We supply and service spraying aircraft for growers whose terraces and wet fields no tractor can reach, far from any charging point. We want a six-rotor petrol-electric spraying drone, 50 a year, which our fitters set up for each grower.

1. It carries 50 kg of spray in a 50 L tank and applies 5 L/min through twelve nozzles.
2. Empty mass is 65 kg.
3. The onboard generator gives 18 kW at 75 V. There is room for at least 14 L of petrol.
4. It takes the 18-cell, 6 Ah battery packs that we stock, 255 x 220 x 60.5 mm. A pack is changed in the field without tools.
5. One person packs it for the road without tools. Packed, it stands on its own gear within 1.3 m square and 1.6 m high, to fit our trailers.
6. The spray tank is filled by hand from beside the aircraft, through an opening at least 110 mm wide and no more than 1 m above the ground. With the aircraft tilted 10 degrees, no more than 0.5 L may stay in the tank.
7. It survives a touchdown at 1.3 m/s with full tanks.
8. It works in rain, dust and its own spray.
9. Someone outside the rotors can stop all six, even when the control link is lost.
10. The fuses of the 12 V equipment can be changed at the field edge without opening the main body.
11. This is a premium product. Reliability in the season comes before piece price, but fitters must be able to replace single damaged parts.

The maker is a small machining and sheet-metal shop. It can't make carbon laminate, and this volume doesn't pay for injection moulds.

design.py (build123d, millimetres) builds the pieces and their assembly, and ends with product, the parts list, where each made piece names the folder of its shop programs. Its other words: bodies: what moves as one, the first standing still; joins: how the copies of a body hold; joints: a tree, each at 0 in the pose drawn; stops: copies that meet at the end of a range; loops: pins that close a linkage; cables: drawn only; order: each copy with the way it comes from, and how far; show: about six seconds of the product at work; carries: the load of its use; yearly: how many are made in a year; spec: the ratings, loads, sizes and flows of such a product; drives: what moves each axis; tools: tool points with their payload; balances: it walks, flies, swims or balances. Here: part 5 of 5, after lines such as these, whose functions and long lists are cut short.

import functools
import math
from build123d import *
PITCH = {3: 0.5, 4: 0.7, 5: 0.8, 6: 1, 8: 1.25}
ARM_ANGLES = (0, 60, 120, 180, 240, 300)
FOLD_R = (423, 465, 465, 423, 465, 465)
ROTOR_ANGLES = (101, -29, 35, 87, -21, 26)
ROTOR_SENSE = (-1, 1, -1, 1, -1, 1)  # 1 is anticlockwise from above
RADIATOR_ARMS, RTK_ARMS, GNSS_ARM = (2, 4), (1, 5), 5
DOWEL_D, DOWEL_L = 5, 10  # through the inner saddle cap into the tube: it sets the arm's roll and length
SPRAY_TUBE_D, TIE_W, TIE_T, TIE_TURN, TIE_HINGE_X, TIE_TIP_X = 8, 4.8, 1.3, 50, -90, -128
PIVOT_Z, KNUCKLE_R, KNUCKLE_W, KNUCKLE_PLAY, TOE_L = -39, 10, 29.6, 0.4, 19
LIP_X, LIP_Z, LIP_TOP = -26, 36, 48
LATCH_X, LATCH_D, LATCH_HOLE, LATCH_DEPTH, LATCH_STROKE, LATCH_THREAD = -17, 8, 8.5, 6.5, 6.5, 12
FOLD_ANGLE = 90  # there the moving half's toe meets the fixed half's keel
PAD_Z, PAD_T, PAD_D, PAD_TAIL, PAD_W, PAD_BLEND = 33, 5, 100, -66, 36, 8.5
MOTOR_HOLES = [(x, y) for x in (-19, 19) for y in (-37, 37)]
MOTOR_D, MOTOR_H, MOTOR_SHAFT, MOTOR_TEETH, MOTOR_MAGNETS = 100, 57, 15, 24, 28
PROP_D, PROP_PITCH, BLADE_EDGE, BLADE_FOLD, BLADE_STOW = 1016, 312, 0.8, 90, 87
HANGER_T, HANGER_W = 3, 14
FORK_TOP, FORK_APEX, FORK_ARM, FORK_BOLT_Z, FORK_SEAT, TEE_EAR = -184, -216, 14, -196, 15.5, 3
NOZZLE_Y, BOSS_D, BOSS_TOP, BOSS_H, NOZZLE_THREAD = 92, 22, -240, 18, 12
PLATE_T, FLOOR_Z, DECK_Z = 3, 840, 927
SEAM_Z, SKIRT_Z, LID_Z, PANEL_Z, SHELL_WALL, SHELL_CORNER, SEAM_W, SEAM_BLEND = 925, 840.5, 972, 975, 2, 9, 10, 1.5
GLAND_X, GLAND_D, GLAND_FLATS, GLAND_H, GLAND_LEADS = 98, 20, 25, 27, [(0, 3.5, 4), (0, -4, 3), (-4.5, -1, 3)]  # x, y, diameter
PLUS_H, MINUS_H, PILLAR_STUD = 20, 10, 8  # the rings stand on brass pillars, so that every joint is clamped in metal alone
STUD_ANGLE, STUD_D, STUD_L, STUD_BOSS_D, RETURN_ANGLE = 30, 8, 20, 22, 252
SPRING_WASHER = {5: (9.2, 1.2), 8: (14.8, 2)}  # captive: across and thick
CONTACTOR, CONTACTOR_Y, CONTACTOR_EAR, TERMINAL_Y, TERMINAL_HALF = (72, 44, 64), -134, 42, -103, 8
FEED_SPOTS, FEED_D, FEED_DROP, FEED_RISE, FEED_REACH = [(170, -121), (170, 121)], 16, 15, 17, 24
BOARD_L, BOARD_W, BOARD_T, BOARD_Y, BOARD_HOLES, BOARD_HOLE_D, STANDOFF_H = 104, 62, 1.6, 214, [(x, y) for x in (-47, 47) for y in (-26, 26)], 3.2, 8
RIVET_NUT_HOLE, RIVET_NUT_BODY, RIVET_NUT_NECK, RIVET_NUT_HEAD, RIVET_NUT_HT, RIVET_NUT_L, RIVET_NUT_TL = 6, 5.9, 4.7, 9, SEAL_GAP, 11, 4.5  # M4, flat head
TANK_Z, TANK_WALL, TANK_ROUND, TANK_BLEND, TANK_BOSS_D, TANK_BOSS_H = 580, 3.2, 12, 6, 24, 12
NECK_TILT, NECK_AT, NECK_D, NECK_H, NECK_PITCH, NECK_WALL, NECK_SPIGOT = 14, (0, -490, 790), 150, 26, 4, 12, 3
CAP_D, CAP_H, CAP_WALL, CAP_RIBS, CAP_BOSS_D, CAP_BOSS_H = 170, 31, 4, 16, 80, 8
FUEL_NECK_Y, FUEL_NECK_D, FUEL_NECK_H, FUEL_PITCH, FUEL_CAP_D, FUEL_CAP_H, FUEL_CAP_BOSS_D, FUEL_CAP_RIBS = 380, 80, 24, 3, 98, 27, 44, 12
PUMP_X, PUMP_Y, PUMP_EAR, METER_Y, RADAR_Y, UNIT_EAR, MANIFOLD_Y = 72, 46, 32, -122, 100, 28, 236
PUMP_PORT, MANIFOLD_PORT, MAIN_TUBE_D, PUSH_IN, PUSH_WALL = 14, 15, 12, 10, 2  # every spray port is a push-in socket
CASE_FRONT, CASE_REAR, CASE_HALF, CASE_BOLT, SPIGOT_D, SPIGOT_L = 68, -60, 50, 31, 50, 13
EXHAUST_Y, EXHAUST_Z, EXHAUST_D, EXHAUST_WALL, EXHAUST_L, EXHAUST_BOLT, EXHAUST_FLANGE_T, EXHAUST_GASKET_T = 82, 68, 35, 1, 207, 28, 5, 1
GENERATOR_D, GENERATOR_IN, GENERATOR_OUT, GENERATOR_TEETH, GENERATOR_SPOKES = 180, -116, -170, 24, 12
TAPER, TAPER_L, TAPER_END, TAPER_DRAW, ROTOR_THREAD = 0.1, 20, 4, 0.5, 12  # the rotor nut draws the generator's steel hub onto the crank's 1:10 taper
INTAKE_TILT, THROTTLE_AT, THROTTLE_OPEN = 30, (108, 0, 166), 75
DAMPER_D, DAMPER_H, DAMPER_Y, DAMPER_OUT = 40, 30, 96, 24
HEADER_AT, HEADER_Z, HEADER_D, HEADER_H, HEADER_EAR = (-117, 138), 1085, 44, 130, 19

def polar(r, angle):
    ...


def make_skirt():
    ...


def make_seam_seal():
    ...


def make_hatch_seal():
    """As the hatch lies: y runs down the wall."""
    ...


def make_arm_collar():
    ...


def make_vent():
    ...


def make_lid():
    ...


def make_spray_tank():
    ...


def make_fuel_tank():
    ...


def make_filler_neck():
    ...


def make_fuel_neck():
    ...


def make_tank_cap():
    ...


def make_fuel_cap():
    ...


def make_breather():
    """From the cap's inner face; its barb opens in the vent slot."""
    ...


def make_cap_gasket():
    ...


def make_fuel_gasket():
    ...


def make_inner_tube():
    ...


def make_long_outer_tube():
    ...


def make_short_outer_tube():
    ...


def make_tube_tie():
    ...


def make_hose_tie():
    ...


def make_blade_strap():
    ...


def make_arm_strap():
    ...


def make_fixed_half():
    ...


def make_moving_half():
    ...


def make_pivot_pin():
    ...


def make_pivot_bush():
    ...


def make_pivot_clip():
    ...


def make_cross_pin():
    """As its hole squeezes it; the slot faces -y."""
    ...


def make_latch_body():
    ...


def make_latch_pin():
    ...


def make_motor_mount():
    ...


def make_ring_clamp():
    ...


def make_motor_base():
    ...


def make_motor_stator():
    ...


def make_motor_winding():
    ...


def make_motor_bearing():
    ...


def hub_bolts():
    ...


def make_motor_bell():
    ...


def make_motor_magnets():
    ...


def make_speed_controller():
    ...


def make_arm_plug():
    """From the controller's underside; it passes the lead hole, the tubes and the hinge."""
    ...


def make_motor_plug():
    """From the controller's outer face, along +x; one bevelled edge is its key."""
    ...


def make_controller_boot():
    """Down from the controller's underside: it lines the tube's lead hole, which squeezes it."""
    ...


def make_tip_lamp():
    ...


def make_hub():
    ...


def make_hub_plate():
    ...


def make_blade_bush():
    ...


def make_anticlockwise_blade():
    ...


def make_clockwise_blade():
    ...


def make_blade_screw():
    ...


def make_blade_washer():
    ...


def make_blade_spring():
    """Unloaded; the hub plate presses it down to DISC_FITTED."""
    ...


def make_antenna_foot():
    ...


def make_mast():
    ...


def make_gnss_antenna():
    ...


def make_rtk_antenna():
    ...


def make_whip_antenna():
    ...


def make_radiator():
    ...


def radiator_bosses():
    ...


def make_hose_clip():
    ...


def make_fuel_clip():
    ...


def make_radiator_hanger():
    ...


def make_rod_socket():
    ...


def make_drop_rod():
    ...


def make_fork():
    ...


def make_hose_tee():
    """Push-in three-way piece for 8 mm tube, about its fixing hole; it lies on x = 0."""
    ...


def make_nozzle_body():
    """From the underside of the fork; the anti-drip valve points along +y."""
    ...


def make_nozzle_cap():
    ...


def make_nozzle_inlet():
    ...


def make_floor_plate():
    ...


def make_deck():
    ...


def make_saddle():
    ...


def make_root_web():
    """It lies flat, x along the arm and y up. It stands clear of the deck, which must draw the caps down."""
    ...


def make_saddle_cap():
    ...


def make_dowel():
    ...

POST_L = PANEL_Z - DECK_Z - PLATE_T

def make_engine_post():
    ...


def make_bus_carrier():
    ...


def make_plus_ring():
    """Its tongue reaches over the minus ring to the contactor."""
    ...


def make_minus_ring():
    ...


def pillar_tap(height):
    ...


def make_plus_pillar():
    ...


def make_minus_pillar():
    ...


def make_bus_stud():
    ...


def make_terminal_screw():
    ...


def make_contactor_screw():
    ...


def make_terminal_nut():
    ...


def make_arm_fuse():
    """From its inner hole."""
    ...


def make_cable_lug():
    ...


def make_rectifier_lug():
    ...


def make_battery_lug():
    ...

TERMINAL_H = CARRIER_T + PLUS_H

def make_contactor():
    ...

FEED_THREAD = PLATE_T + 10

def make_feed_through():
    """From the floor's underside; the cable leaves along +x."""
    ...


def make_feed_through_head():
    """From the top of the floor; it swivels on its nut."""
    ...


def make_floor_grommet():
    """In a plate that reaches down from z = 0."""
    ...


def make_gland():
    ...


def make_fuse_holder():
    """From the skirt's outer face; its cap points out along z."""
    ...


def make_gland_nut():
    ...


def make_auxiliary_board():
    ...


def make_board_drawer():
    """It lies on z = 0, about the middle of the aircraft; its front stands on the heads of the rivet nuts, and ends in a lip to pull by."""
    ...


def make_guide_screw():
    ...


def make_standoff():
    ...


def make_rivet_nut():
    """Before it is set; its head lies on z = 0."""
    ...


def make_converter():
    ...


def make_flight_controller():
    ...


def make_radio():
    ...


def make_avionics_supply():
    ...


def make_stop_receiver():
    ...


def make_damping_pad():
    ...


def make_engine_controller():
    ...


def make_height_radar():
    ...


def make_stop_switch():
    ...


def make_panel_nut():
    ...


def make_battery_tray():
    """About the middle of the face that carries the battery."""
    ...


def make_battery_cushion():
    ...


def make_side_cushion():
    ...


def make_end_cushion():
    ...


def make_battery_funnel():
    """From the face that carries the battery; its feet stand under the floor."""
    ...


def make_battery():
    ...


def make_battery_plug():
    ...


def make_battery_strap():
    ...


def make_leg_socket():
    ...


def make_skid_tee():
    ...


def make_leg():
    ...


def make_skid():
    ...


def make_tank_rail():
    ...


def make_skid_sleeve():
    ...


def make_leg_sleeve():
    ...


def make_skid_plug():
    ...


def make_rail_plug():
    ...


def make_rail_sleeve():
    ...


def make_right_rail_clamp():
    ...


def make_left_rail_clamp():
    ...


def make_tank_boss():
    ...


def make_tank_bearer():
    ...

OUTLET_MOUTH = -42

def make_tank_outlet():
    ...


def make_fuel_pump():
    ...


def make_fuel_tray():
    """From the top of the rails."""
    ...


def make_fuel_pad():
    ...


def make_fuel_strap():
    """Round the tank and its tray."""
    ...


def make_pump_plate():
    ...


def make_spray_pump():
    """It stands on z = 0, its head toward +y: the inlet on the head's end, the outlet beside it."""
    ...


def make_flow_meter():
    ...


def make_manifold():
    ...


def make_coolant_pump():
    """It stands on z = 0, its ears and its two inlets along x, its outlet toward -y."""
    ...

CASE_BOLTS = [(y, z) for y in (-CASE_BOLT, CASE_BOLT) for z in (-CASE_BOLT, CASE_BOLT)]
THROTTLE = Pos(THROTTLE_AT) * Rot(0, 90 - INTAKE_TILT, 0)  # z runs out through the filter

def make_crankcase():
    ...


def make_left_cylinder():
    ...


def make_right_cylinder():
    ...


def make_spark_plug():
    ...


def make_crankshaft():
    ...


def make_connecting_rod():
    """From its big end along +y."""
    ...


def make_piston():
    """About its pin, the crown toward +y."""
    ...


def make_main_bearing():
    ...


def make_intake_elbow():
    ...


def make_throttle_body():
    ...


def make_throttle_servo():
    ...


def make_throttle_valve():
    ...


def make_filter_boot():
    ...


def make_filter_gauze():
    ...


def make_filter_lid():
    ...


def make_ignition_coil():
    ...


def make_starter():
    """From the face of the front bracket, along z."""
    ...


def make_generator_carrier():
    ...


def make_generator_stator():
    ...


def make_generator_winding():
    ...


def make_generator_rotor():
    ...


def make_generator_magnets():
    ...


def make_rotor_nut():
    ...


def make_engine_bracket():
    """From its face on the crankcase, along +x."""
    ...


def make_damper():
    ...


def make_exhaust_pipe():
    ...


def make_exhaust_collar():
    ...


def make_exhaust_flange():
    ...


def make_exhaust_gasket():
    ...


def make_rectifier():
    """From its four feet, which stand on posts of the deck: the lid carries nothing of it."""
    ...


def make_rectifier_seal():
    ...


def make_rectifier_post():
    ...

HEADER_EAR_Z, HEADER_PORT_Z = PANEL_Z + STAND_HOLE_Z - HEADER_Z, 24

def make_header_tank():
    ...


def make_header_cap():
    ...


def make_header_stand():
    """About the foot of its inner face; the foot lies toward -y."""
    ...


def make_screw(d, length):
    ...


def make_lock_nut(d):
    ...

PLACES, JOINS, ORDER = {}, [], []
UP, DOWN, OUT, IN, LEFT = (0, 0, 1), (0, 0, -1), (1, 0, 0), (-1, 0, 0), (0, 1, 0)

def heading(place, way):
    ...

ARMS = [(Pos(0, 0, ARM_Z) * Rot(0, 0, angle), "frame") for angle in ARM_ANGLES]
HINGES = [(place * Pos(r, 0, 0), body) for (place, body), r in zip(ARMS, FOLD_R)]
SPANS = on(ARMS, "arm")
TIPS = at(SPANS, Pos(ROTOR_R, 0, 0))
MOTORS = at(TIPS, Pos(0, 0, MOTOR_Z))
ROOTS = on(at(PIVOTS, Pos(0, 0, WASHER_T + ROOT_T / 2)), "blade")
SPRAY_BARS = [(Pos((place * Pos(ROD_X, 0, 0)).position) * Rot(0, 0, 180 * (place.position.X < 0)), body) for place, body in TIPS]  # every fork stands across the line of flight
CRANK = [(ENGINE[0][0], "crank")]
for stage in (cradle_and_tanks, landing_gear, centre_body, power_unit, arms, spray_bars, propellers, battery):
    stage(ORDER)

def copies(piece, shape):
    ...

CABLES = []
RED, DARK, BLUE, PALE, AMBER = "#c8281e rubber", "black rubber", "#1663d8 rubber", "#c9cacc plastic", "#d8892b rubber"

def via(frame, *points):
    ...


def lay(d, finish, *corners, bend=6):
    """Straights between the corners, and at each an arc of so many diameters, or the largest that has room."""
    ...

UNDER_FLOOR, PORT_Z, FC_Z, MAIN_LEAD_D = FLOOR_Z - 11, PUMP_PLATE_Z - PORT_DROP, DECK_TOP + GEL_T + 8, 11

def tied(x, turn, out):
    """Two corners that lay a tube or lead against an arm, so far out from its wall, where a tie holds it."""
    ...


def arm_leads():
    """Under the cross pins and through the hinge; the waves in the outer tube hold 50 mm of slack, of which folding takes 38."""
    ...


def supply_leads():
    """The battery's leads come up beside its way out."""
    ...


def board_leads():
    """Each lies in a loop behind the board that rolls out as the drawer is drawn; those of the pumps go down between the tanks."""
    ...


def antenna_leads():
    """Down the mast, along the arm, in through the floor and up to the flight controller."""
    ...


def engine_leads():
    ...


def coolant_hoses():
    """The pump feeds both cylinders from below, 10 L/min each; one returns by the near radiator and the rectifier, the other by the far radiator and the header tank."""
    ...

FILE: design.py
def spray_tubes():
    """Each end goes home in a push-in socket."""
    manifold_z, meter, head = FLOOR_Z - 9, METER_Y + 15, PUMP_Y - 68 + PUSH_IN
    lay(MAIN_TUBE_D, PALE, (0, OUTLET_MOUTH + PUSH_IN, PORT_Z), (0, meter, PORT_Z))
    for side in (-1, 1):
        inlet, outlet = side * (PUMP_X - PUMP_PORT), side * (PUMP_X + PUMP_PORT)
        lay(MAIN_TUBE_D, PALE, (side * MANIFOLD_PORT, meter, PORT_Z), (side * MANIFOLD_PORT, meter + 28, PORT_Z), (inlet, head - 28, PORT_Z), (inlet, head, PORT_Z), bend=3.2)
        rise = [(side * 138, side * 250, PORT_Z - 6), (side * 149, side * 368, PORT_Z - 6), (side * 156, side * 368, manifold_z - 4), (0, side * 330, manifold_z), (0, side * (MANIFOLD_Y + 10), manifold_z)]
        lay(MAIN_TUBE_D, PALE, (outlet, head, PORT_Z), *([(outlet, head - 50, PORT_Z), (outlet + 78, head - 50, PORT_Z), (outlet + 78, 120, PORT_Z)] if side > 0 else [(outlet, -120, PORT_Z)]), *rise, bend=3.2)
    for k, (angle, spray_bar) in enumerate(zip(ARM_ANGLES, SPRAY_BARS)):
        c, s = polar(1, angle)
        hand = math.copysign(1, c)
        if abs(s) < 0.1:  # round the leg, out of the battery's way, and at the rear under the coolant hose
            under = manifold_z - (10 if hand > 0 else 22)
            start = [(hand * x, -hand * y, z) for x, y, z in ((MANIFOLD_PORT, MANIFOLD_Y - 10, manifold_z), (MANIFOLD_PORT, MANIFOLD_Y - 19, manifold_z), (MANIFOLD_PORT, 180, manifold_z - 2),
                                                                  (80, 186, under), (140, 218, under), (222, 222, under), (222, 130, FLOOR_Z + 10))]
            start += via(ARMS[k], (250, 10, -40))
        else:
            start = [(hand * MANIFOLD_PORT, math.copysign(MANIFOLD_Y + out, s), manifold_z) for out in (10, 19, 100 if k in RADIATOR_ARMS else 48)]
            start += via(ARMS[k], (318, 36, -62) if k in RADIATOR_ARMS else (320, 14, -54))
        inner = via(HINGES[k], *tied(TIE_HINGE_X, TIE_TURN, SPRAY_TUBE_D / 2), (-24, 24, -60))
        if k in RADIATOR_ARMS:
            over = SPRAY_TUBE_D / 2 - PAD_Z
            outer = via(SPANS[k], (500, 26, -56), (540, 30, over), (960, 30, over), (1050, 24, over - 8))
        else:
            outer = [*via(SPANS[k], (FOLD_R[k] + 60, 20, -56), (700, 0, -68), (930, 0, -46)), *via(TIPS[k], *tied(TIE_TIP_X - 5, 0, SPRAY_TUBE_D / 2), (-64, 0, -36))]
        tee = -FORK_SEAT - 7
        lay(SPRAY_TUBE_D, PALE, *start, *inner, *outer, *via(spray_bar, (tee - 4, 0, -100), (tee, 0, FORK_BOLT_Z + 24)), bend=10)
        for side in (-1, 1):
            lay(SPRAY_TUBE_D, PALE, *via(spray_bar, (tee, side * 19, FORK_BOLT_Z + 11), (tee, side * 34, FORK_BOLT_Z + 11), (0, side * NOZZLE_Y, FORK_BOLT_Z + 8), (0, side * NOZZLE_Y, BOSS_TOP + 16)))


for harness in (arm_leads, supply_leads, board_leads, antenna_leads, engine_leads, coolant_hoses, spray_tubes):
    harness()


if __name__ == "__main__":
    assembly = Compound(children=[
        *copies("Tank rail", make_tank_rail()),  # Tank rail
        *copies("Right rail clamp", make_right_rail_clamp()),  # Right rail clamp
        *copies("Left rail clamp", make_left_rail_clamp()),  # Left rail clamp
        *copies("Rail plug", make_rail_plug()),  # Rail plug
        *copies("Rail sleeve", make_rail_sleeve()),  # Rail sleeve
        *copies("Spray tank", make_spray_tank()),  # Spray tank
        *copies("Tank boss", make_tank_boss()),  # Tank boss
        *copies("Tank outlet", make_tank_outlet()),  # Tank outlet
        *copies("Filler neck", make_filler_neck()),  # Filler neck
        *copies("Tank cap", make_tank_cap()),  # Tank cap
        *copies("Breather", make_breather()),  # Breather
        *copies("Cap gasket", make_cap_gasket()),  # Cap gasket
        *copies("Tank bearer", make_tank_bearer()),  # Tank bearer
        *copies("Fuel tray", make_fuel_tray()),  # Fuel tray
        *copies("Screw M6x40", make_screw(6, 40)),  # Screw M6x40
        *copies("Lock nut M6", make_lock_nut(6)),  # Lock nut M6
        *copies("Fuel pad", make_fuel_pad()),  # Fuel pad
        *copies("Fuel tank", make_fuel_tank()),  # Fuel tank
        *copies("Fuel pump", make_fuel_pump()),  # Fuel pump
        *copies("Fuel clip", make_fuel_clip()),  # Fuel clip
        *copies("Fuel neck", make_fuel_neck()),  # Fuel neck
        *copies("Fuel cap", make_fuel_cap()),  # Fuel cap
        *copies("Fuel gasket", make_fuel_gasket()),  # Fuel gasket
        *copies("Fuel strap", make_fuel_strap()),  # Fuel strap
        *copies("Pump plate", make_pump_plate()),  # Pump plate
        *copies("Spray pump", make_spray_pump()),  # Spray pump
        *copies("Flow meter", make_flow_meter()),  # Flow meter
        *copies("Height radar", make_height_radar()),  # Height radar
        *copies("Screw M4x12", make_screw(4, 12)),  # Screw M4x12
        *copies("Lock nut M4", make_lock_nut(4)),  # Lock nut M4
        *copies("Screw M3x6", make_screw(3, 6)),  # Screw M3x6
        *copies("Screw M6x35", make_screw(6, 35)),  # Screw M6x35
        *copies("Leg socket", make_leg_socket()),  # Leg socket
        *copies("Leg", make_leg()),  # Leg
        *copies("Screw M4x40", make_screw(4, 40)),  # Screw M4x40
        *copies("Screw M5x100", make_screw(5, 100)),  # Screw M5x100
        *copies("Lock nut M5", make_lock_nut(5)),  # Lock nut M5
        *copies("Leg sleeve", make_leg_sleeve()),  # Leg sleeve
        *copies("Skid tee", make_skid_tee()),  # Skid tee
        *copies("Skid", make_skid()),  # Skid
        *copies("Skid sleeve", make_skid_sleeve()),  # Skid sleeve
        *copies("Skid plug", make_skid_plug()),  # Skid plug
        *copies("Floor plate", make_floor_plate()),  # Floor plate
        *copies("Floor grommet", make_floor_grommet()),  # Floor grommet
        *copies("Root web", make_root_web()),  # Root web
        *copies("Saddle", make_saddle()),  # Saddle
        *copies("Screw M5x10", make_screw(5, 10)),  # Screw M5x10
        *copies("Screw M5x12", make_screw(5, 12)),  # Screw M5x12
        *copies("Bus carrier", make_bus_carrier()),  # Bus carrier
        *copies("Screw M4x25", make_screw(4, 25)),  # Screw M4x25
        *copies("Contactor", make_contactor()),  # Contactor
        *copies("Minus pillar", make_minus_pillar()),  # Minus pillar
        *copies("Plus pillar", make_plus_pillar()),  # Plus pillar
        *copies("Minus ring", make_minus_ring()),  # Minus ring

        *copies("Bus stud", make_bus_stud()),  # Bus stud
        *copies("Plus ring", make_plus_ring()),  # Plus ring
        *copies("Cable lug", make_cable_lug()),  # Cable lug
        *copies("Arm fuse", make_arm_fuse()),  # Arm fuse
        *copies("Terminal screw", make_terminal_screw()),  # Terminal screw
        *copies("Contactor screw", make_contactor_screw()),  # Contactor screw
        *copies("Battery lug", make_battery_lug()),  # Battery lug
        *copies("Rectifier lug", make_rectifier_lug()),  # Rectifier lug
        *copies("Terminal nut", make_terminal_nut()),  # Terminal nut
        *copies("Feed-through", make_feed_through()),  # Feed-through
        *copies("Feed-through head", make_feed_through_head()),  # Feed-through head
        *copies("Converter", make_converter()),  # Converter
        *copies("Manifold", make_manifold()),  # Manifold
        *copies("Coolant pump", make_coolant_pump()),  # Coolant pump
        *copies("Hose clip", make_hose_clip()),  # Hose clip
        *copies("Battery tray", make_battery_tray()),  # Battery tray
        *copies("Battery cushion", make_battery_cushion()),  # Battery cushion
        *copies("Side cushion", make_side_cushion()),  # Side cushion
        *copies("End cushion", make_end_cushion()),  # End cushion
        *copies("Battery funnel", make_battery_funnel()),  # Battery funnel
        *copies("Screw M4x8", make_screw(4, 8)),  # Screw M4x8
        *copies("Skirt", make_skirt()),  # Skirt
        *copies("Rivet nut", make_rivet_nut()),  # Rivet nut
        *copies("Hatch seal", make_hatch_seal()),  # Hatch seal
        *copies("Arm collar", make_arm_collar()),  # Arm collar
        *copies("Seam seal", make_seam_seal()),  # Seam seal
        *copies("Vent", make_vent()),  # Vent
        *copies("Panel nut", make_panel_nut()),  # Panel nut
        *copies("Fuse holder", make_fuse_holder()),  # Fuse holder
        *copies("Gland nut", make_gland_nut()),  # Gland nut
        *copies("Board drawer", make_board_drawer()),  # Board drawer
        *copies("Standoff", make_standoff()),  # Standoff
        *copies("Guide screw", make_guide_screw()),  # Guide screw
        *copies("Auxiliary board", make_auxiliary_board()),  # Auxiliary board
        *copies("Inner tube", make_inner_tube()),  # Inner tube
        *copies("Saddle cap", make_saddle_cap()),  # Saddle cap
        *copies("Dowel", make_dowel()),  # Dowel
        *copies("Deck", make_deck()),  # Deck
        *copies("Engine post", make_engine_post()),  # Engine post
        *copies("Screw M8x16", make_screw(8, 16)),  # Screw M8x16
        *copies("Rectifier post", make_rectifier_post()),  # Rectifier post
        *copies("Screw M4x10", make_screw(4, 10)),  # Screw M4x10
        *copies("Damping pad", make_damping_pad()),  # Damping pad
        *copies("Flight controller", make_flight_controller()),  # Flight controller
        *copies("Radio", make_radio()),  # Radio
        *copies("Avionics supply", make_avionics_supply()),  # Avionics supply
        *copies("Stop receiver", make_stop_receiver()),  # Stop receiver
        *copies("Screw M5x45", make_screw(5, 45)),  # Screw M5x45
        *copies("Lid", make_lid()),  # Lid
        *copies("Rectifier seal", make_rectifier_seal()),  # Rectifier seal
        *copies("Gland", make_gland()),  # Gland
        *copies("Engine controller", make_engine_controller()),  # Engine controller
        *copies("Whip antenna", make_whip_antenna()),  # Whip antenna
        *copies("Stop switch", make_stop_switch()),  # Stop switch
        *copies("Screw M3x10", make_screw(3, 10)),  # Screw M3x10
        *copies("Lock nut M3", make_lock_nut(3)),  # Lock nut M3
        *copies("Rectifier", make_rectifier()),  # Rectifier
        *copies("Screw M4x16", make_screw(4, 16)),  # Screw M4x16
        *copies("Damper", make_damper()),  # Damper
        *copies("Header stand", make_header_stand()),  # Header stand
        *copies("Header tank", make_header_tank()),  # Header tank
        *copies("Header cap", make_header_cap()),  # Header cap
        *copies("Crankcase", make_crankcase()),  # Crankcase
        *copies("Left cylinder", make_left_cylinder()),  # Left cylinder
        *copies("Right cylinder", make_right_cylinder()),  # Right cylinder
        *copies("Spark plug", make_spark_plug()),  # Spark plug
        *copies("Main bearing", make_main_bearing()),  # Main bearing
        *copies("Crankshaft", make_crankshaft()),  # Crankshaft
        *copies("Connecting rod", make_connecting_rod()),  # Connecting rod
        *copies("Piston", make_piston()),  # Piston
        *copies("Intake elbow", make_intake_elbow()),  # Intake elbow
        *copies("Throttle body", make_throttle_body()),  # Throttle body
        *copies("Throttle servo", make_throttle_servo()),  # Throttle servo
        *copies("Throttle valve", make_throttle_valve()),  # Throttle valve
        *copies("Filter boot", make_filter_boot()),  # Filter boot
        *copies("Filter gauze", make_filter_gauze()),  # Filter gauze
        *copies("Filter lid", make_filter_lid()),  # Filter lid
        *copies("Ignition coil", make_ignition_coil()),  # Ignition coil
        *copies("Engine bracket", make_engine_bracket()),  # Engine bracket
        *copies("Starter", make_starter()),  # Starter
        *copies("Generator carrier", make_generator_carrier()),  # Generator carrier
        *copies("Generator stator", make_generator_stator()),  # Generator stator
        *copies("Generator winding", make_generator_winding()),  # Generator winding
        *copies("Generator rotor", make_generator_rotor()),  # Generator rotor
        *copies("Generator magnets", make_generator_magnets()),  # Generator magnets
        *copies("Screw M6x25", make_screw(6, 25)),  # Screw M6x25
        *copies("Rotor nut", make_rotor_nut()),  # Rotor nut
        *copies("Exhaust gasket", make_exhaust_gasket()),  # Exhaust gasket
        *copies("Exhaust flange", make_exhaust_flange()),  # Exhaust flange
        *copies("Exhaust pipe", make_exhaust_pipe()),  # Exhaust pipe
        *copies("Exhaust collar", make_exhaust_collar()),  # Exhaust collar
        *copies("Screw M5x16", make_screw(5, 16)),  # Screw M5x16
        *copies("Ring clamp", make_ring_clamp()),  # Ring clamp
        *copies("Screw M3x14", make_screw(3, 14)),  # Screw M3x14
        *copies("Fixed half", make_fixed_half()),  # Fixed half
        *copies("Moving half", make_moving_half()),  # Moving half
        *copies("Pivot bush", make_pivot_bush()),  # Pivot bush
        *copies("Long outer tube", make_long_outer_tube()),  # Long outer tube
        *copies("Short outer tube", make_short_outer_tube()),  # Short outer tube
        *copies("Pivot pin", make_pivot_pin()),  # Pivot pin
        *copies("Pivot clip", make_pivot_clip()),  # Pivot clip
        *copies("Latch body", make_latch_body()),  # Latch body
        *copies("Latch pin", make_latch_pin()),  # Latch pin
        *copies("Cross pin", make_cross_pin()),  # Cross pin
        *copies("Motor mount", make_motor_mount()),  # Motor mount
        *copies("Screw M5x25", make_screw(5, 25)),  # Screw M5x25
        *copies("Tip lamp", make_tip_lamp()),  # Tip lamp
        *copies("Speed controller", make_speed_controller()),  # Speed controller
        *copies("Controller boot", make_controller_boot()),  # Controller boot
        *copies("Arm plug", make_arm_plug()),  # Arm plug
        *copies("Motor plug", make_motor_plug()),  # Motor plug
        *copies("Motor base", make_motor_base()),  # Motor base
        *copies("Motor stator", make_motor_stator()),  # Motor stator
        *copies("Motor winding", make_motor_winding()),  # Motor winding
        *copies("Motor bearing", make_motor_bearing()),  # Motor bearing
        *copies("Motor bell", make_motor_bell()),  # Motor bell
        *copies("Motor magnets", make_motor_magnets()),  # Motor magnets
        *copies("Radiator hanger", make_radiator_hanger()),  # Radiator hanger
        *copies("Radiator", make_radiator()),  # Radiator
        *copies("Antenna foot", make_antenna_foot()),  # Antenna foot
        *copies("Mast", make_mast()),  # Mast
        *copies("RTK antenna", make_rtk_antenna()),  # RTK antenna
        *copies("GNSS antenna", make_gnss_antenna()),  # GNSS antenna
        *copies("Tube tie", make_tube_tie()),  # Tube tie
        *copies("Hose tie", make_hose_tie()),  # Hose tie
        *copies("Blade strap", make_blade_strap()),  # Blade strap
        *copies("Arm strap", make_arm_strap()),  # Arm strap
        *copies("Rod socket", make_rod_socket()),  # Rod socket
        *copies("Drop rod", make_drop_rod()),  # Drop rod
        *copies("Screw M3x20", make_screw(3, 20)),  # Screw M3x20
        *copies("Fork", make_fork()),  # Fork
        *copies("Hose tee", make_hose_tee()),  # Hose tee
        *copies("Screw M3x40", make_screw(3, 40)),  # Screw M3x40
        *copies("Nozzle body", make_nozzle_body()),  # Nozzle body
        *copies("Nozzle cap", make_nozzle_cap()),  # Nozzle cap
        *copies("Nozzle inlet", make_nozzle_inlet()),  # Nozzle inlet
        *copies("Hub", make_hub()),  # Hub
        *copies("Blade washer", make_blade_washer()),  # Blade washer
        *copies("Anticlockwise blade", make_anticlockwise_blade()),  # Anticlockwise blade
        *copies("Blade bush", make_blade_bush()),  # Blade bush
        *copies("Clockwise blade", make_clockwise_blade()),  # Clockwise blade
        *copies("Blade spring", make_blade_spring()),  # Blade spring
        *copies("Hub plate", make_hub_plate()),  # Hub plate
        *copies("Blade screw", make_blade_screw()),  # Blade screw
        *copies("Screw M4x35", make_screw(4, 35)),  # Screw M4x35
        *copies("Battery", make_battery()),  # Battery
        *copies("Battery plug", make_battery_plug()),  # Battery plug
        *copies("Battery strap", make_battery_strap()),  # Battery strap
    ])


def made(material, finish, **more):
    return {"material": material, "finish": finish, **more}


def bought(name, material, finish, grams, *threads, **more):
    return {"bought": name, "material": material, "finish": finish, "grams": grams, **({"threads": list(threads)} if threads else {}), **more}


def thread(d, start, end, male=False, pitch=None):
    return {"male": male, "d": d, "pitch": pitch or PITCH[d], "from": list(start), "to": list(end)}


def upright(d, spots, z0, z1, male=False, pitch=None):
    return [thread(d, (x, y, z0), (x, y, z1), male, pitch) for x, y in spots]


ALU, HARD_ALU, SHEET_ALU, STAINLESS = "aluminium 6061-T6", "aluminium 7075-T6", "aluminium 5052-H32", "stainless steel 304"
BLACK, CARBON, NYLON, SILVER, FOAM = "#1c1d20 anodised", "#2b2c2f anodised", "#1e1f21 plastic", "aluminium", "#2a2a2c rubber"
MOTOR = "brushless outrunner motor 100 x 45, 100 KV, 75 V, 17 N m peak"
ESC = "potted sensorless speed controller for 18 cells, 100 V peak, 180 A, with 12 V lamp output, sockets and lead grommet"
TWIN = "water-cooled opposed-twin two-stroke petrol engine 340 cc, 20 kW, with injection, sensors, servo throttle and air filter"
GENERATOR = "outer-rotor generator 18 kW, 75 V, three phase"
BLADE = "folding propeller blade 40 x 12.3 in, carbon laminate on a foam core, with bonded steel bush, balanced in pairs, 4200 rpm"
NOZZLE = "flat-fan spray nozzle 110-01 with anti-drip valve and bayonet cap"
LATCH = "short index plunger with rest position, hardened pin 8, M12 x 1, stroke 6.5, spring 8 to 20 N"
HEADER = "coolant header tank 0.15 L with pressure cap"
PACK = "lithium polymer battery 18S 6 Ah 75C with 300 A fuse, protection, thermistor and 35 mm2 anti-spark plugs with signal pins"
FEED = "sealed right-angle feed-through 100 V 400 A, M16 x 1.5, 35 mm2 crimp barrels and two signal pins"
ORIGIN = [(0, 0)]

MADE = {
    "Floor plate": made(ALU, BLACK), "Deck": made(ALU, BLACK), "Saddle": made(ALU, BLACK), "Saddle cap": made(ALU, BLACK), "Root web": made(HARD_ALU, BLACK),
    "Engine post": made(ALU, SILVER), "Board drawer": made(SHEET_ALU, BLACK),
    "Skirt": made("ABS", "#25262a plastic"), "Lid": made("ABS", "#25262a plastic"),
    "Bus carrier": made("phenolic laminate", "brown plastic"), "Plus ring": made("copper", "tin"), "Minus ring": made("copper", "tin"),
    "Auxiliary board": made("FR4", "green"), "Battery tray": made(SHEET_ALU, BLACK), "Battery funnel": made("PA12", NYLON),
    **{piece: made("foam", FOAM) for piece in ("Battery cushion", "Side cushion", "End cushion", "Seam seal", "Hatch seal", "Rectifier seal", "Arm collar")},
    "Leg socket": made(ALU, BLACK), "Leg": made(HARD_ALU, CARBON), "Skid tee": made(ALU, BLACK), "Skid": made(ALU, CARBON),
    "Leg sleeve": made("foam", FOAM), "Skid sleeve": made("foam", FOAM),
    "Tank rail": made(HARD_ALU, CARBON), "Rail sleeve": made(STAINLESS, "stainless steel"), "Right rail clamp": made(ALU, BLACK), "Left rail clamp": made(ALU, BLACK), "Pump plate": made(ALU, BLACK),
    "Spray tank": made("HDPE", "#f1f1f3 plastic"), "Filler neck": made("HDPE", "#f1f1f3 plastic", threads=upright(NECK_D, ORIGIN, 0, NECK_H, True, NECK_PITCH)),
    "Fuel tank": made("HDPE", "#ecebe8 plastic"), "Fuel neck": made("HDPE", "#ecebe8 plastic", threads=upright(FUEL_NECK_D, ORIGIN, 0, FUEL_NECK_H, True, FUEL_PITCH)),
    "Tank cap": made("HDPE", "#ee2b2b plastic", threads=upright(NECK_D, ORIGIN, CAP_WALL - CAP_H, -0.75 * NECK_PITCH, pitch=NECK_PITCH)),
    "Fuel cap": made("HDPE", NYLON, threads=upright(FUEL_NECK_D, ORIGIN, CAP_WALL - FUEL_CAP_H, -0.75 * FUEL_PITCH, pitch=FUEL_PITCH)),
    "Cap gasket": made("rubber EPDM", "black rubber"), "Fuel gasket": made("rubber NBR", "black rubber"), "Tank bearer": made("rubber EPDM", "black rubber"),
    "Fuel tray": made(SHEET_ALU, BLACK), "Fuel pad": made("foam", FOAM),
    "Engine bracket": made(ALU, SILVER), "Exhaust pipe": made(STAINLESS, "#6f5f42 metal"), "Exhaust flange": made(STAINLESS, "stainless steel"), "Exhaust gasket": made("copper", "copper"),
    "Exhaust collar": made(STAINLESS, "stainless steel"), "Header stand": made(SHEET_ALU, BLACK),
    "Inner tube": made(ALU, CARBON), "Long outer tube": made(ALU, CARBON), "Short outer tube": made(ALU, CARBON),
    "Fixed half": made(HARD_ALU, BLACK), "Moving half": made(HARD_ALU, BLACK, threads=upright(LATCH_THREAD, [(LATCH_X, 0)], LIP_TOP, LIP_Z, pitch=1)), "Pivot pin": made("stainless steel 420", "stainless steel"),
    "Motor mount": made(ALU, BLACK), "Ring clamp": made(ALU, BLACK), "Radiator hanger": made(ALU, BLACK), "Antenna foot": made("PA12", NYLON), "Mast": made(ALU, CARBON),
    "Hub": made(HARD_ALU, BLACK), "Hub plate": made(HARD_ALU, BLACK),
    "Rod socket": made("PA12", NYLON), "Drop rod": made(ALU, CARBON), "Fork": made("PA12", NYLON),
}
BOUGHT = {
    "Motor base": bought(MOTOR, "aluminium", BLACK, 150, *upright(5, MOTOR_HOLES, 0, 9)), "Motor stator": bought(MOTOR, "electrical steel", "steel", 480),
    "Motor winding": bought(MOTOR, "copper", "copper", 220), "Motor bearing": bought(MOTOR, "bearing steel", "steel", 30),
    "Motor bell": bought(MOTOR, "aluminium and steel", BLACK, 290, *upright(4, hub_bolts(), MOTOR_H, MOTOR_H - 9)), "Motor magnets": bought(MOTOR, "neodymium", "nickel", 150),
    "Speed controller": bought(ESC, "aluminium", BLACK, 419), "Controller boot": bought(ESC, "rubber", "black rubber", 1),
    "Tip lamp": bought("LED navigation lamp 12 V 2 W for 50 mm tube", "PC", "chrome", 35),
    "Arm plug": bought("keyed round plug 100 V 120 A, two 5 mm poles and four signal pins", "PA6", "#f0941c plastic", 9),
    "Motor plug": bought("keyed plug 100 V 120 A, 200 A peak, three 5 mm bullet poles", "PA6", NYLON, 6),
    **{piece: bought(BLADE, "carbon fibre", "#565b66 plastic", 146) for piece in ("Anticlockwise blade", "Clockwise blade")}, "Blade bush": bought(BLADE, "stainless steel", "stainless steel", 4),
    "Arm strap": bought("hook-and-loop strap 20 x 1200 mm", "fabric", "black fabric", 19, flexible=True),
    "Blade strap": bought("hook-and-loop strap 20 x 500 mm", "fabric", "black fabric", 8), "Dowel": {"bought": f"ISO2338 {DOWEL_D}x{DOWEL_L}"},
    "Blade screw": bought("shoulder screw 8 f9 x 20, M6, ISO 7379, 12.9", "alloy steel 12.9", "zinc steel", 15.1, *upright(6, ORIGIN, -2.6, -11, True)),
    "Blade washer": bought("PTFE-faced thrust washer 8.2 x 16 x 0.8", "stainless steel", "stainless steel", 0.8),
    "Blade spring": bought("disc spring DIN 2093 C, 16 x 8.2 x 0.4, 154 N", "stainless spring steel", "stainless steel", 0.47, flexible=True),
    "Pivot bush": bought("wrapped composite bush 8 x 10 x 12", "mild steel strip with sintered bronze and PTFE lining", "tin-plated steel", 2.54),
    "Pivot clip": {"bought": "DIN6799 6"}, "Cross pin": bought("slotted spring pin ISO 8752 5 x 55, heavy duty, 17.54 kN", "stainless spring steel", "stainless steel", 5.1),
    "Latch body": bought(LATCH, "stainless steel", "blackened steel", 9, *upright(LATCH_THREAD, ORIGIN, 0, LIP_Z - LIP_TOP, True, 1)), "Latch pin": bought(LATCH, "stainless steel", "stainless steel", 12),
    "Radiator": bought("brazed flat-tube radiator 452 x 150 x 20, 20 channels", "aluminium", BLACK, 730, *upright(4, radiator_bosses(), -PAD_Z - HANGER_T, -PAD_Z - HANGER_T - 10)),
    "GNSS antenna": bought("GNSS receiver with compass, 5 V", "ABS", "white plastic", 50), "RTK antenna": bought("helical RTK antenna", "ABS", NYLON, 25),
    "Whip antenna": bought("whip antenna 2.4 and 5.8 GHz, bulkhead stud", "TPE", NYLON, 14, *upright(6, ORIGIN, 0, -9, True, 0.75)),
    "Panel nut": bought("panel nut M6 x 0.75", "brass", "nickel", 0.7, *upright(6, ORIGIN, 0, 2, pitch=0.75)),
    "Stop switch": bought("sealed two-pole toggle switch 12 V 10 A", "steel", "nickel", 8, *upright(6, ORIGIN, -SHELL_WALL, 6, True, 0.75)),
    "Hose tee": bought("push-in tee for 8 mm tube, with fixing eye", "acetal", "#26307a plastic", 8),
    "Nozzle body": bought(NOZZLE, "acetal", NYLON, 28, *upright(NOZZLE_THREAD, ORIGIN, 2, BOSS_H + 8, True, 1)), "Nozzle cap": bought(NOZZLE, "acetal", "#10a070 plastic", 6),
    "Nozzle inlet": bought("push-in fitting M12 x 1 female, 8 mm tube", "acetal", "#2c3aa8 plastic", 4, *upright(NOZZLE_THREAD, ORIGIN, 0, 9, pitch=1)),
    "Skid plug": bought("tube end plug or cap, plug for tube dia. 30 x 1-2.5", "polyethylene", NYLON, 3.9), "Rail plug": bought("tube end plug or cap, plug for tube dia. 25 x 1-2.5", "polyethylene", NYLON, 3),
    "Tank boss": bought("spin-weld boss with blind M6 insert", "HDPE", "white plastic", 9, *upright(6, ORIGIN, 0, TANK_BOSS_H - 1)),
    "Tank outlet": bought("spin-weld tank outlet with 50 mesh strainer in a screw-off bowl, 12 mm push-in socket", "HDPE", NYLON, 60),
    "Fuel pump": bought("in-tank fuel pump 12 V 25 W with filter, regulator and level sensor, in a spin-weld bayonet flange", "HDPE", NYLON, 160),
    "Spray pump": bought("diaphragm pump 12 V 45 W, 2.5 L/min at 7 bar, 12 mm push-in sockets", "PP", NYLON, 480), "Flow meter": bought("turbine flow meter 5 V, 0.5 to 8 L/min, one inlet and two outlets, 12 mm push-in", "acetal", NYLON, 45),
    "Manifold": bought("push-in spray manifold 10 bar, one 12 mm inlet, three 8 mm outlets", "acetal", NYLON, 25), "Height radar": bought("24 GHz height radar 12 V 1.5 W", "ABS", NYLON, 70),
    "Battery": bought(PACK, "lithium polymer", NYLON, 2570), "Battery plug": bought(PACK, "PA6", "#f0941c plastic", 20),
    "Cable lug": bought("upright crimp lug M5, 10 mm2", "copper", "tin", 6), "Rectifier lug": bought("upright crimp lug M8, 35 mm2", "copper", "tin", 14),
    "Battery lug": bought("straight crimp lug M8, 35 mm2", "copper", "tin", 11.1), "Arm fuse": bought("bolt-down fuse 100 A 125 V, M5 at 30 mm", "copper", "tin", 5),
    **{piece: bought(f"terminal pillar M5, {h} high, with stud", "brass", "brass", grams, *upright(5, ORIGIN, -1.2, -PILLAR_STUD, True), *upright(5, ORIGIN, h, h - pillar_tap(h)))
       for piece, h, grams in (("Plus pillar", PLUS_H, 9.15), ("Minus pillar", MINUS_H, 4.64))},
    **{piece: bought(f"socket screw M{d} x {length} with captive spring washer", "steel", "zinc steel", grams, *upright(d, ORIGIN, 0, SPRING_WASHER[d][1] - length, True))
       for piece, d, length, grams in (("Terminal screw", 5, 12, 3.4), ("Contactor screw", 8, 16, 13.5))},
    "Bus stud": {"bought": f"STUD M{STUD_D}x{STUD_L}"}, "Terminal nut": bought("nut M8 with captive spring washer", "steel", "zinc steel", 7, *upright(8, ORIGIN, 2, 8.8)),
    "Contactor": bought("contactor unit 100 V 500 A with precharge, battery current sensor and two outputs fused at 20 A and 5 A, each looped through an outside fuse", "PA6", NYLON, 480,
                        *upright(8, [(0, TERMINAL_Y - CONTACTOR_Y)], TERMINAL_H, TERMINAL_H - 14)),
    "Feed-through": bought(FEED, "PA6", "#f0941c plastic", 30, *upright(FEED_D, ORIGIN, 0, FEED_THREAD, True, 1.5)),
    "Feed-through head": bought(FEED, "PA6", "#f0941c plastic", 25, *upright(FEED_D, ORIGIN, 0, FEED_THREAD - PLATE_T + 1, pitch=1.5)),
    "Floor grommet": bought("cable grommet 30 x 24 for 3 mm plate", "rubber", "black rubber", 4),
    "Gland": bought("cable gland M20 x 1.5 with three-hole seal, nylon, IP68", "pa6", NYLON, 13, *upright(GLAND_D, ORIGIN, 0, -8, True, 1.5)),
    "Gland nut": bought("hex lock nut M20x1.5, 24 across flats, 3 high", "brass", "nickel", 4.7, *upright(GLAND_D, ORIGIN, 0, 3, pitch=1.5)),
    "Fuse holder": bought("sealed touch-proof panel holder M20 x 1.5 with 10 x 38 fuse, 100 V DC", "PA6", NYLON, 30, *upright(GLAND_D, ORIGIN, 0, -12, True, 1.5)),
    "Vent": bought("screw-in membrane vent M6 x 0.75, IP67", "stainless steel", "stainless steel", 2, *upright(6, ORIGIN, 0, -6, True, 0.75)),
    "Guide screw": bought("low-head shoulder screw 5 x 2, M4", "stainless steel", "stainless steel", 1.4, *upright(4, ORIGIN, 0, -PLATE_T, True)),
    "Rectifier post": bought("hexagon standoff M4 x 45, female-female, 7 across flats, brass", "brass", "brass", 14.4, *upright(4, ORIGIN, 0, 10), *upright(4, ORIGIN, POST_L, POST_L - 10)),
    "Damping pad": bought("self-adhesive gel damping pad 15 x 15 x 6", "silicone", "#4a78b8 rubber", 1.4),
    "Avionics supply": bought("DC-DC converter 100 V to 5 V 3 A and 12 V 2 A", "aluminium", SILVER, 40),
    "Stop receiver": bought("868 MHz emergency stop receiver 12 V with two supply inputs and fail-safe relay", "ABS", "#e8c820 plastic", 25),
    "Battery strap": bought("hook-and-loop strap 25 mm", "fabric", "black fabric", 15),
    "Converter": bought("DC-DC converter 100 V to 12 V 30 A with current limit", "aluminium", SILVER, 230), "Flight controller": bought("flight controller 5 V with two supply inputs, gyros, barometer, dual-antenna RTK receiver and CAN", "aluminium", "dark grey paint", 90),
    "Radio": bought("2.4 and 5.8 GHz receiver and video transmitter 12 V", "aluminium", BLACK, 45), "Engine controller": bought("engine and generator controller 12 V with ignition driver", "aluminium", BLACK, 130),
    "Standoff": {"bought": f"STANDOFF M3x{STANDOFF_H}"},
    "Rivet nut": bought("blind rivet nut M4, flat head, sheet 0.5-3, steel", "zinc steel", "zinc steel", 1.38, *upright(4, ORIGIN, RIVET_NUT_HT - RIVET_NUT_L + RIVET_NUT_TL, RIVET_NUT_HT - RIVET_NUT_L)),
    "Breather": bought("push-in two-way breather valve for a 4 mm hole, opens at 20 mbar", "rubber FKM", "black rubber", 0.4),
    "Fuel clip": bought("stepless ear clamp for 10 mm hose", "stainless steel", "stainless steel", 1.5), "Fuel strap": bought("hook-and-loop strap 25 x 1200 mm", "fabric", "black fabric", 28),
    "Hose clip": bought("stepless ear clamp for 16 mm hose", "stainless steel", "stainless steel", 3),
    "Tube tie": bought("UV-stabilised nylon tie, 4.8 wide, round a 50 mm arm and an 8 mm tube", "pa66", NYLON, 1.75, flexible=True),
    "Hose tie": bought("UV-stabilised nylon tie, 4.8 wide, round a 50 mm arm, a tube and two hoses", "pa66", NYLON, 2, flexible=True),
    "Rectifier": bought("three-phase rectifier 100 V 300 A on a cold plate, with 300 A and 30 A fuses, voltage and current sensors", "aluminium", BLACK, 800),
    "Coolant pump": bought("brushless coolant pump 12 V 50 W, 20 L/min at 0.55 bar, two inlets", "PPS-GF40", NYLON, 230),
    "Header tank": bought(HEADER, "PP", "#e9b9c4 plastic", 70, *[thread(4, (x, -HEADER_D / 2, HEADER_EAR_Z), (x, 10 - HEADER_D / 2, HEADER_EAR_Z)) for x in (-HEADER_EAR, HEADER_EAR)]),
    "Header cap": bought(HEADER, "aluminium", SILVER, 35),
    "Damper": bought("vibration mount 40 x 30 M8, stud 23 mm and tapped hole", "steel and bonded CR", "black rubber", 87, *upright(8, ORIGIN, 0, -23, True), *upright(8, ORIGIN, DAMPER_H, DAMPER_H - 9)),
    "Crankcase": bought(TWIN, "aluminium", SILVER, 2500, *[thread(6, (x, y, z), (x + way * 14, y, z)) for x, way in ((CASE_REAR, 1), (CASE_FRONT, -1)) for y, z in CASE_BOLTS]),
    **{piece: bought(TWIN, "aluminium", "#c4c2c2 paint", 1400, *upright(5, [(x, side * EXHAUST_Y) for x in (-EXHAUST_BOLT, EXHAUST_BOLT)], EXHAUST_Z, EXHAUST_Z - 10))
       for piece, side in (("Left cylinder", 1), ("Right cylinder", -1))},
    "Spark plug": bought(TWIN, "steel and ceramic", "black rubber", 60), "Main bearing": bought(TWIN, "bearing steel", "steel", 105),
    "Crankshaft": bought(TWIN, "alloy steel", "steel", 1650, thread(ROTOR_THREAD, (GENERATOR_OUT + TAPER_END / 2, 0, 0), (GENERATOR_OUT - 13, 0, 0), True, 1.75)),
    "Connecting rod": bought(TWIN, "alloy steel", "steel", 105), "Piston": bought(TWIN, "aluminium", SILVER, 210), "Intake elbow": bought(TWIN, "aluminium", SILVER, 250),
    "Throttle body": bought(TWIN, "aluminium", SILVER, 380), "Throttle servo": bought(TWIN, "aluminium", "dark grey paint", 65), "Throttle valve": bought(TWIN, "brass", "steel", 40),
    "Filter boot": bought(TWIN, "rubber", "dark grey rubber", 45), "Filter gauze": bought(TWIN, "cotton gauze", "#6e3540 plastic", 35), "Filter lid": bought(TWIN, "aluminium", "dark grey paint", 25),
    "Ignition coil": bought(TWIN, "potted coil", NYLON, 220),
    "Starter": bought("coaxial electric starter 75 V 1 kW with relay and one-way clutch", "steel", "#b9b596 paint", 950),
    "Generator carrier": bought(GENERATOR, "aluminium", SILVER, 300), "Generator stator": bought(GENERATOR, "electrical steel", "steel", 1750), "Generator winding": bought(GENERATOR, "copper", "copper", 1300),
    "Generator rotor": bought(GENERATOR, "aluminium and steel", "#b4bcc4 metal", 1250), "Generator magnets": bought(GENERATOR, "neodymium", "nickel", 420),
    "Rotor nut": {"bought": "ISO4032 M12"},
    **{piece: {"bought": piece.replace("Screw", "ISO4762").replace("Lock nut", "ISO10511"), "finish": "stainless steel"} for piece in PLACES if piece.startswith(("Screw M", "Lock nut"))},
}

BODIES = {"frame": []}
for piece, places in PLACES.items():
    for number, (_, carrier) in enumerate(places, 1):
        BODIES.setdefault(carrier, []).append(f"{piece}-{number}")


def joint(name, kind, parent, child, place, axis, **more):
    return {"name": name, "type": kind, "on": parent, "moves": child, "at": [round(v, 3) for v in place.position], "axis": heading(place, axis), **more}


JOINTS, STOPS, DRIVES = [], [], []
for k, ((hinge, _), (motor, _)) in enumerate(zip(HINGES, MOTORS), 1):
    arm, fixed = f"arm {k}", f"Fixed half-{k}"
    JOINTS += [joint(f"fold {k}", "hinge", "frame", arm, hinge * Pos(0, 0, PIVOT_Z), LEFT, range=[0, FOLD_ANGLE], after={f"latch {k}": LATCH_STROKE}, holds_by=[f"Latch pin-{k}", fixed]),
               joint(f"latch {k}", "slide", arm, f"latch {k}", hinge * Pos(LATCH_X, 0, LIP_TOP), UP, range=[0, LATCH_STROKE]),
               joint(f"rotor {k}", "hinge", arm, f"rotor {k}", motor, UP)]
    STOPS += [{"joint": f"fold {k}", "at": angle, "between": [f"Moving half-{k}", fixed]} for angle in (0, FOLD_ANGLE)]
    DRIVES.append({"joint": f"rotor {k}", "by": [f"Motor stator-{k}", f"Motor magnets-{k}"], "rated": 11, "peak": 17, "speed": 22800, "brake": False})
for k, (root, _) in enumerate(ROOTS, 1):
    JOINTS.append(joint(f"blade {k}", "hinge", f"rotor {(k + 1) // 2}", f"blade {k}", root, UP, range=[-BLADE_FOLD, BLADE_FOLD], holds_by=[f"Blade washer-{k + len(ROOTS)}", BODIES[f"blade {k}"][0]]))
JOINTS += [joint("crank", "hinge", "frame", "crank", CRANK[0][0], OUT), joint("throttle", "hinge", "frame", "throttle", CRANK[0][0] * THROTTLE, LEFT, range=[0, THROTTLE_OPEN])]
LOOPS = []
for k, ((conrod, _), (piston, _)) in enumerate(zip(PLACES["Connecting rod"], PLACES["Piston"]), 1):
    JOINTS += [joint(f"big end {k}", "hinge", "crank", f"rod {k}", conrod, OUT), joint(f"piston {k}", "slide", "frame", f"piston {k}", piston, LEFT)]
    LOOPS.append({"between": [f"rod {k}", f"piston {k}"], "at": [round(v, 3) for v in piston.position], "axis": list(OUT)})
DRIVES += [{"joint": "crank", "by": ["Crankcase-1", "Crankshaft-1"], "rated": 27, "peak": 27, "speed": 42000, "brake": False},
           {"joint": "throttle", "by": ["Throttle servo-1", "Throttle valve-1"], "rated": 1, "peak": 2, "speed": 300, "brake": False}]

ACROSS = [(angle - parked) % 180 - 90 for angle, parked in zip(ARM_ANGLES, ROTOR_ANGLES)]
ROTORS = lambda turns: {f"rotor {k}": 360 * turns * sense + across for k, (sense, across) in enumerate(zip(ROTOR_SENSE, ACROSS), 1)}
BLADES_IN = {f"blade {2 * k + b + 1}": math.copysign(BLADE_STOW, math.sin(math.radians(ROTOR_ANGLES[k] - angle + 180 * b))) for k, angle in enumerate(ARM_ANGLES) for b in (0, 1)}
LATCHES_UP, ARMS_DOWN = ({j["name"]: j["range"][1] for j in JOINTS if j["name"].startswith(word)} for word in ("latch", "fold"))

product = {
    "name": "Six-rotor petrol-electric spraying drone",
    "yearly": 50,
    "pieces": {**{piece: {"folder": piece.lower().replace(" ", "_"), **entry} for piece, entry in MADE.items()}, **BOUGHT},
    "bodies": BODIES,
    "joins": JOINS,
    "joints": JOINTS,
    "stops": STOPS,
    "loops": LOOPS,
    "drives": DRIVES,
    "balances": True,
    "tools": [{"on": "Spray tank-1", "at": [0, -40, 680], "payload_kg": 50}],
    "carries": [{"on": ["Spray tank-1"], "newtons": 490}, {"on": ["Fuel tank-1"], "newtons": 120}],
    "cables": CABLES,
    "order": ORDER,
    "show": [{"move": {"crank": 720, "throttle": 15}, "seconds": 0.6},
             {"move": {"crank": 2160, "throttle": 70, **ROTORS(1)}, "seconds": 1},
             {"move": {"crank": 5040, **ROTORS(4)}, "seconds": 2, "steady": True},
             {"move": {"crank": 5760, "throttle": 0, **ROTORS(5)}, "seconds": 1},
             {"move": {**BLADES_IN, **LATCHES_UP}, "seconds": 0.8},
             {"move": ARMS_DOWN, "seconds": 1.4}],
    "spec": {"grams": 65000, "volts": 75, "watts": 18000,
             "flows": [{"of": "water", "bar": 0.03, "in": [0, 0, TANK_Z + 100], "out": [0, OUTLET_MOUTH + 2, PORT_Z], "bore": 7}]},
}
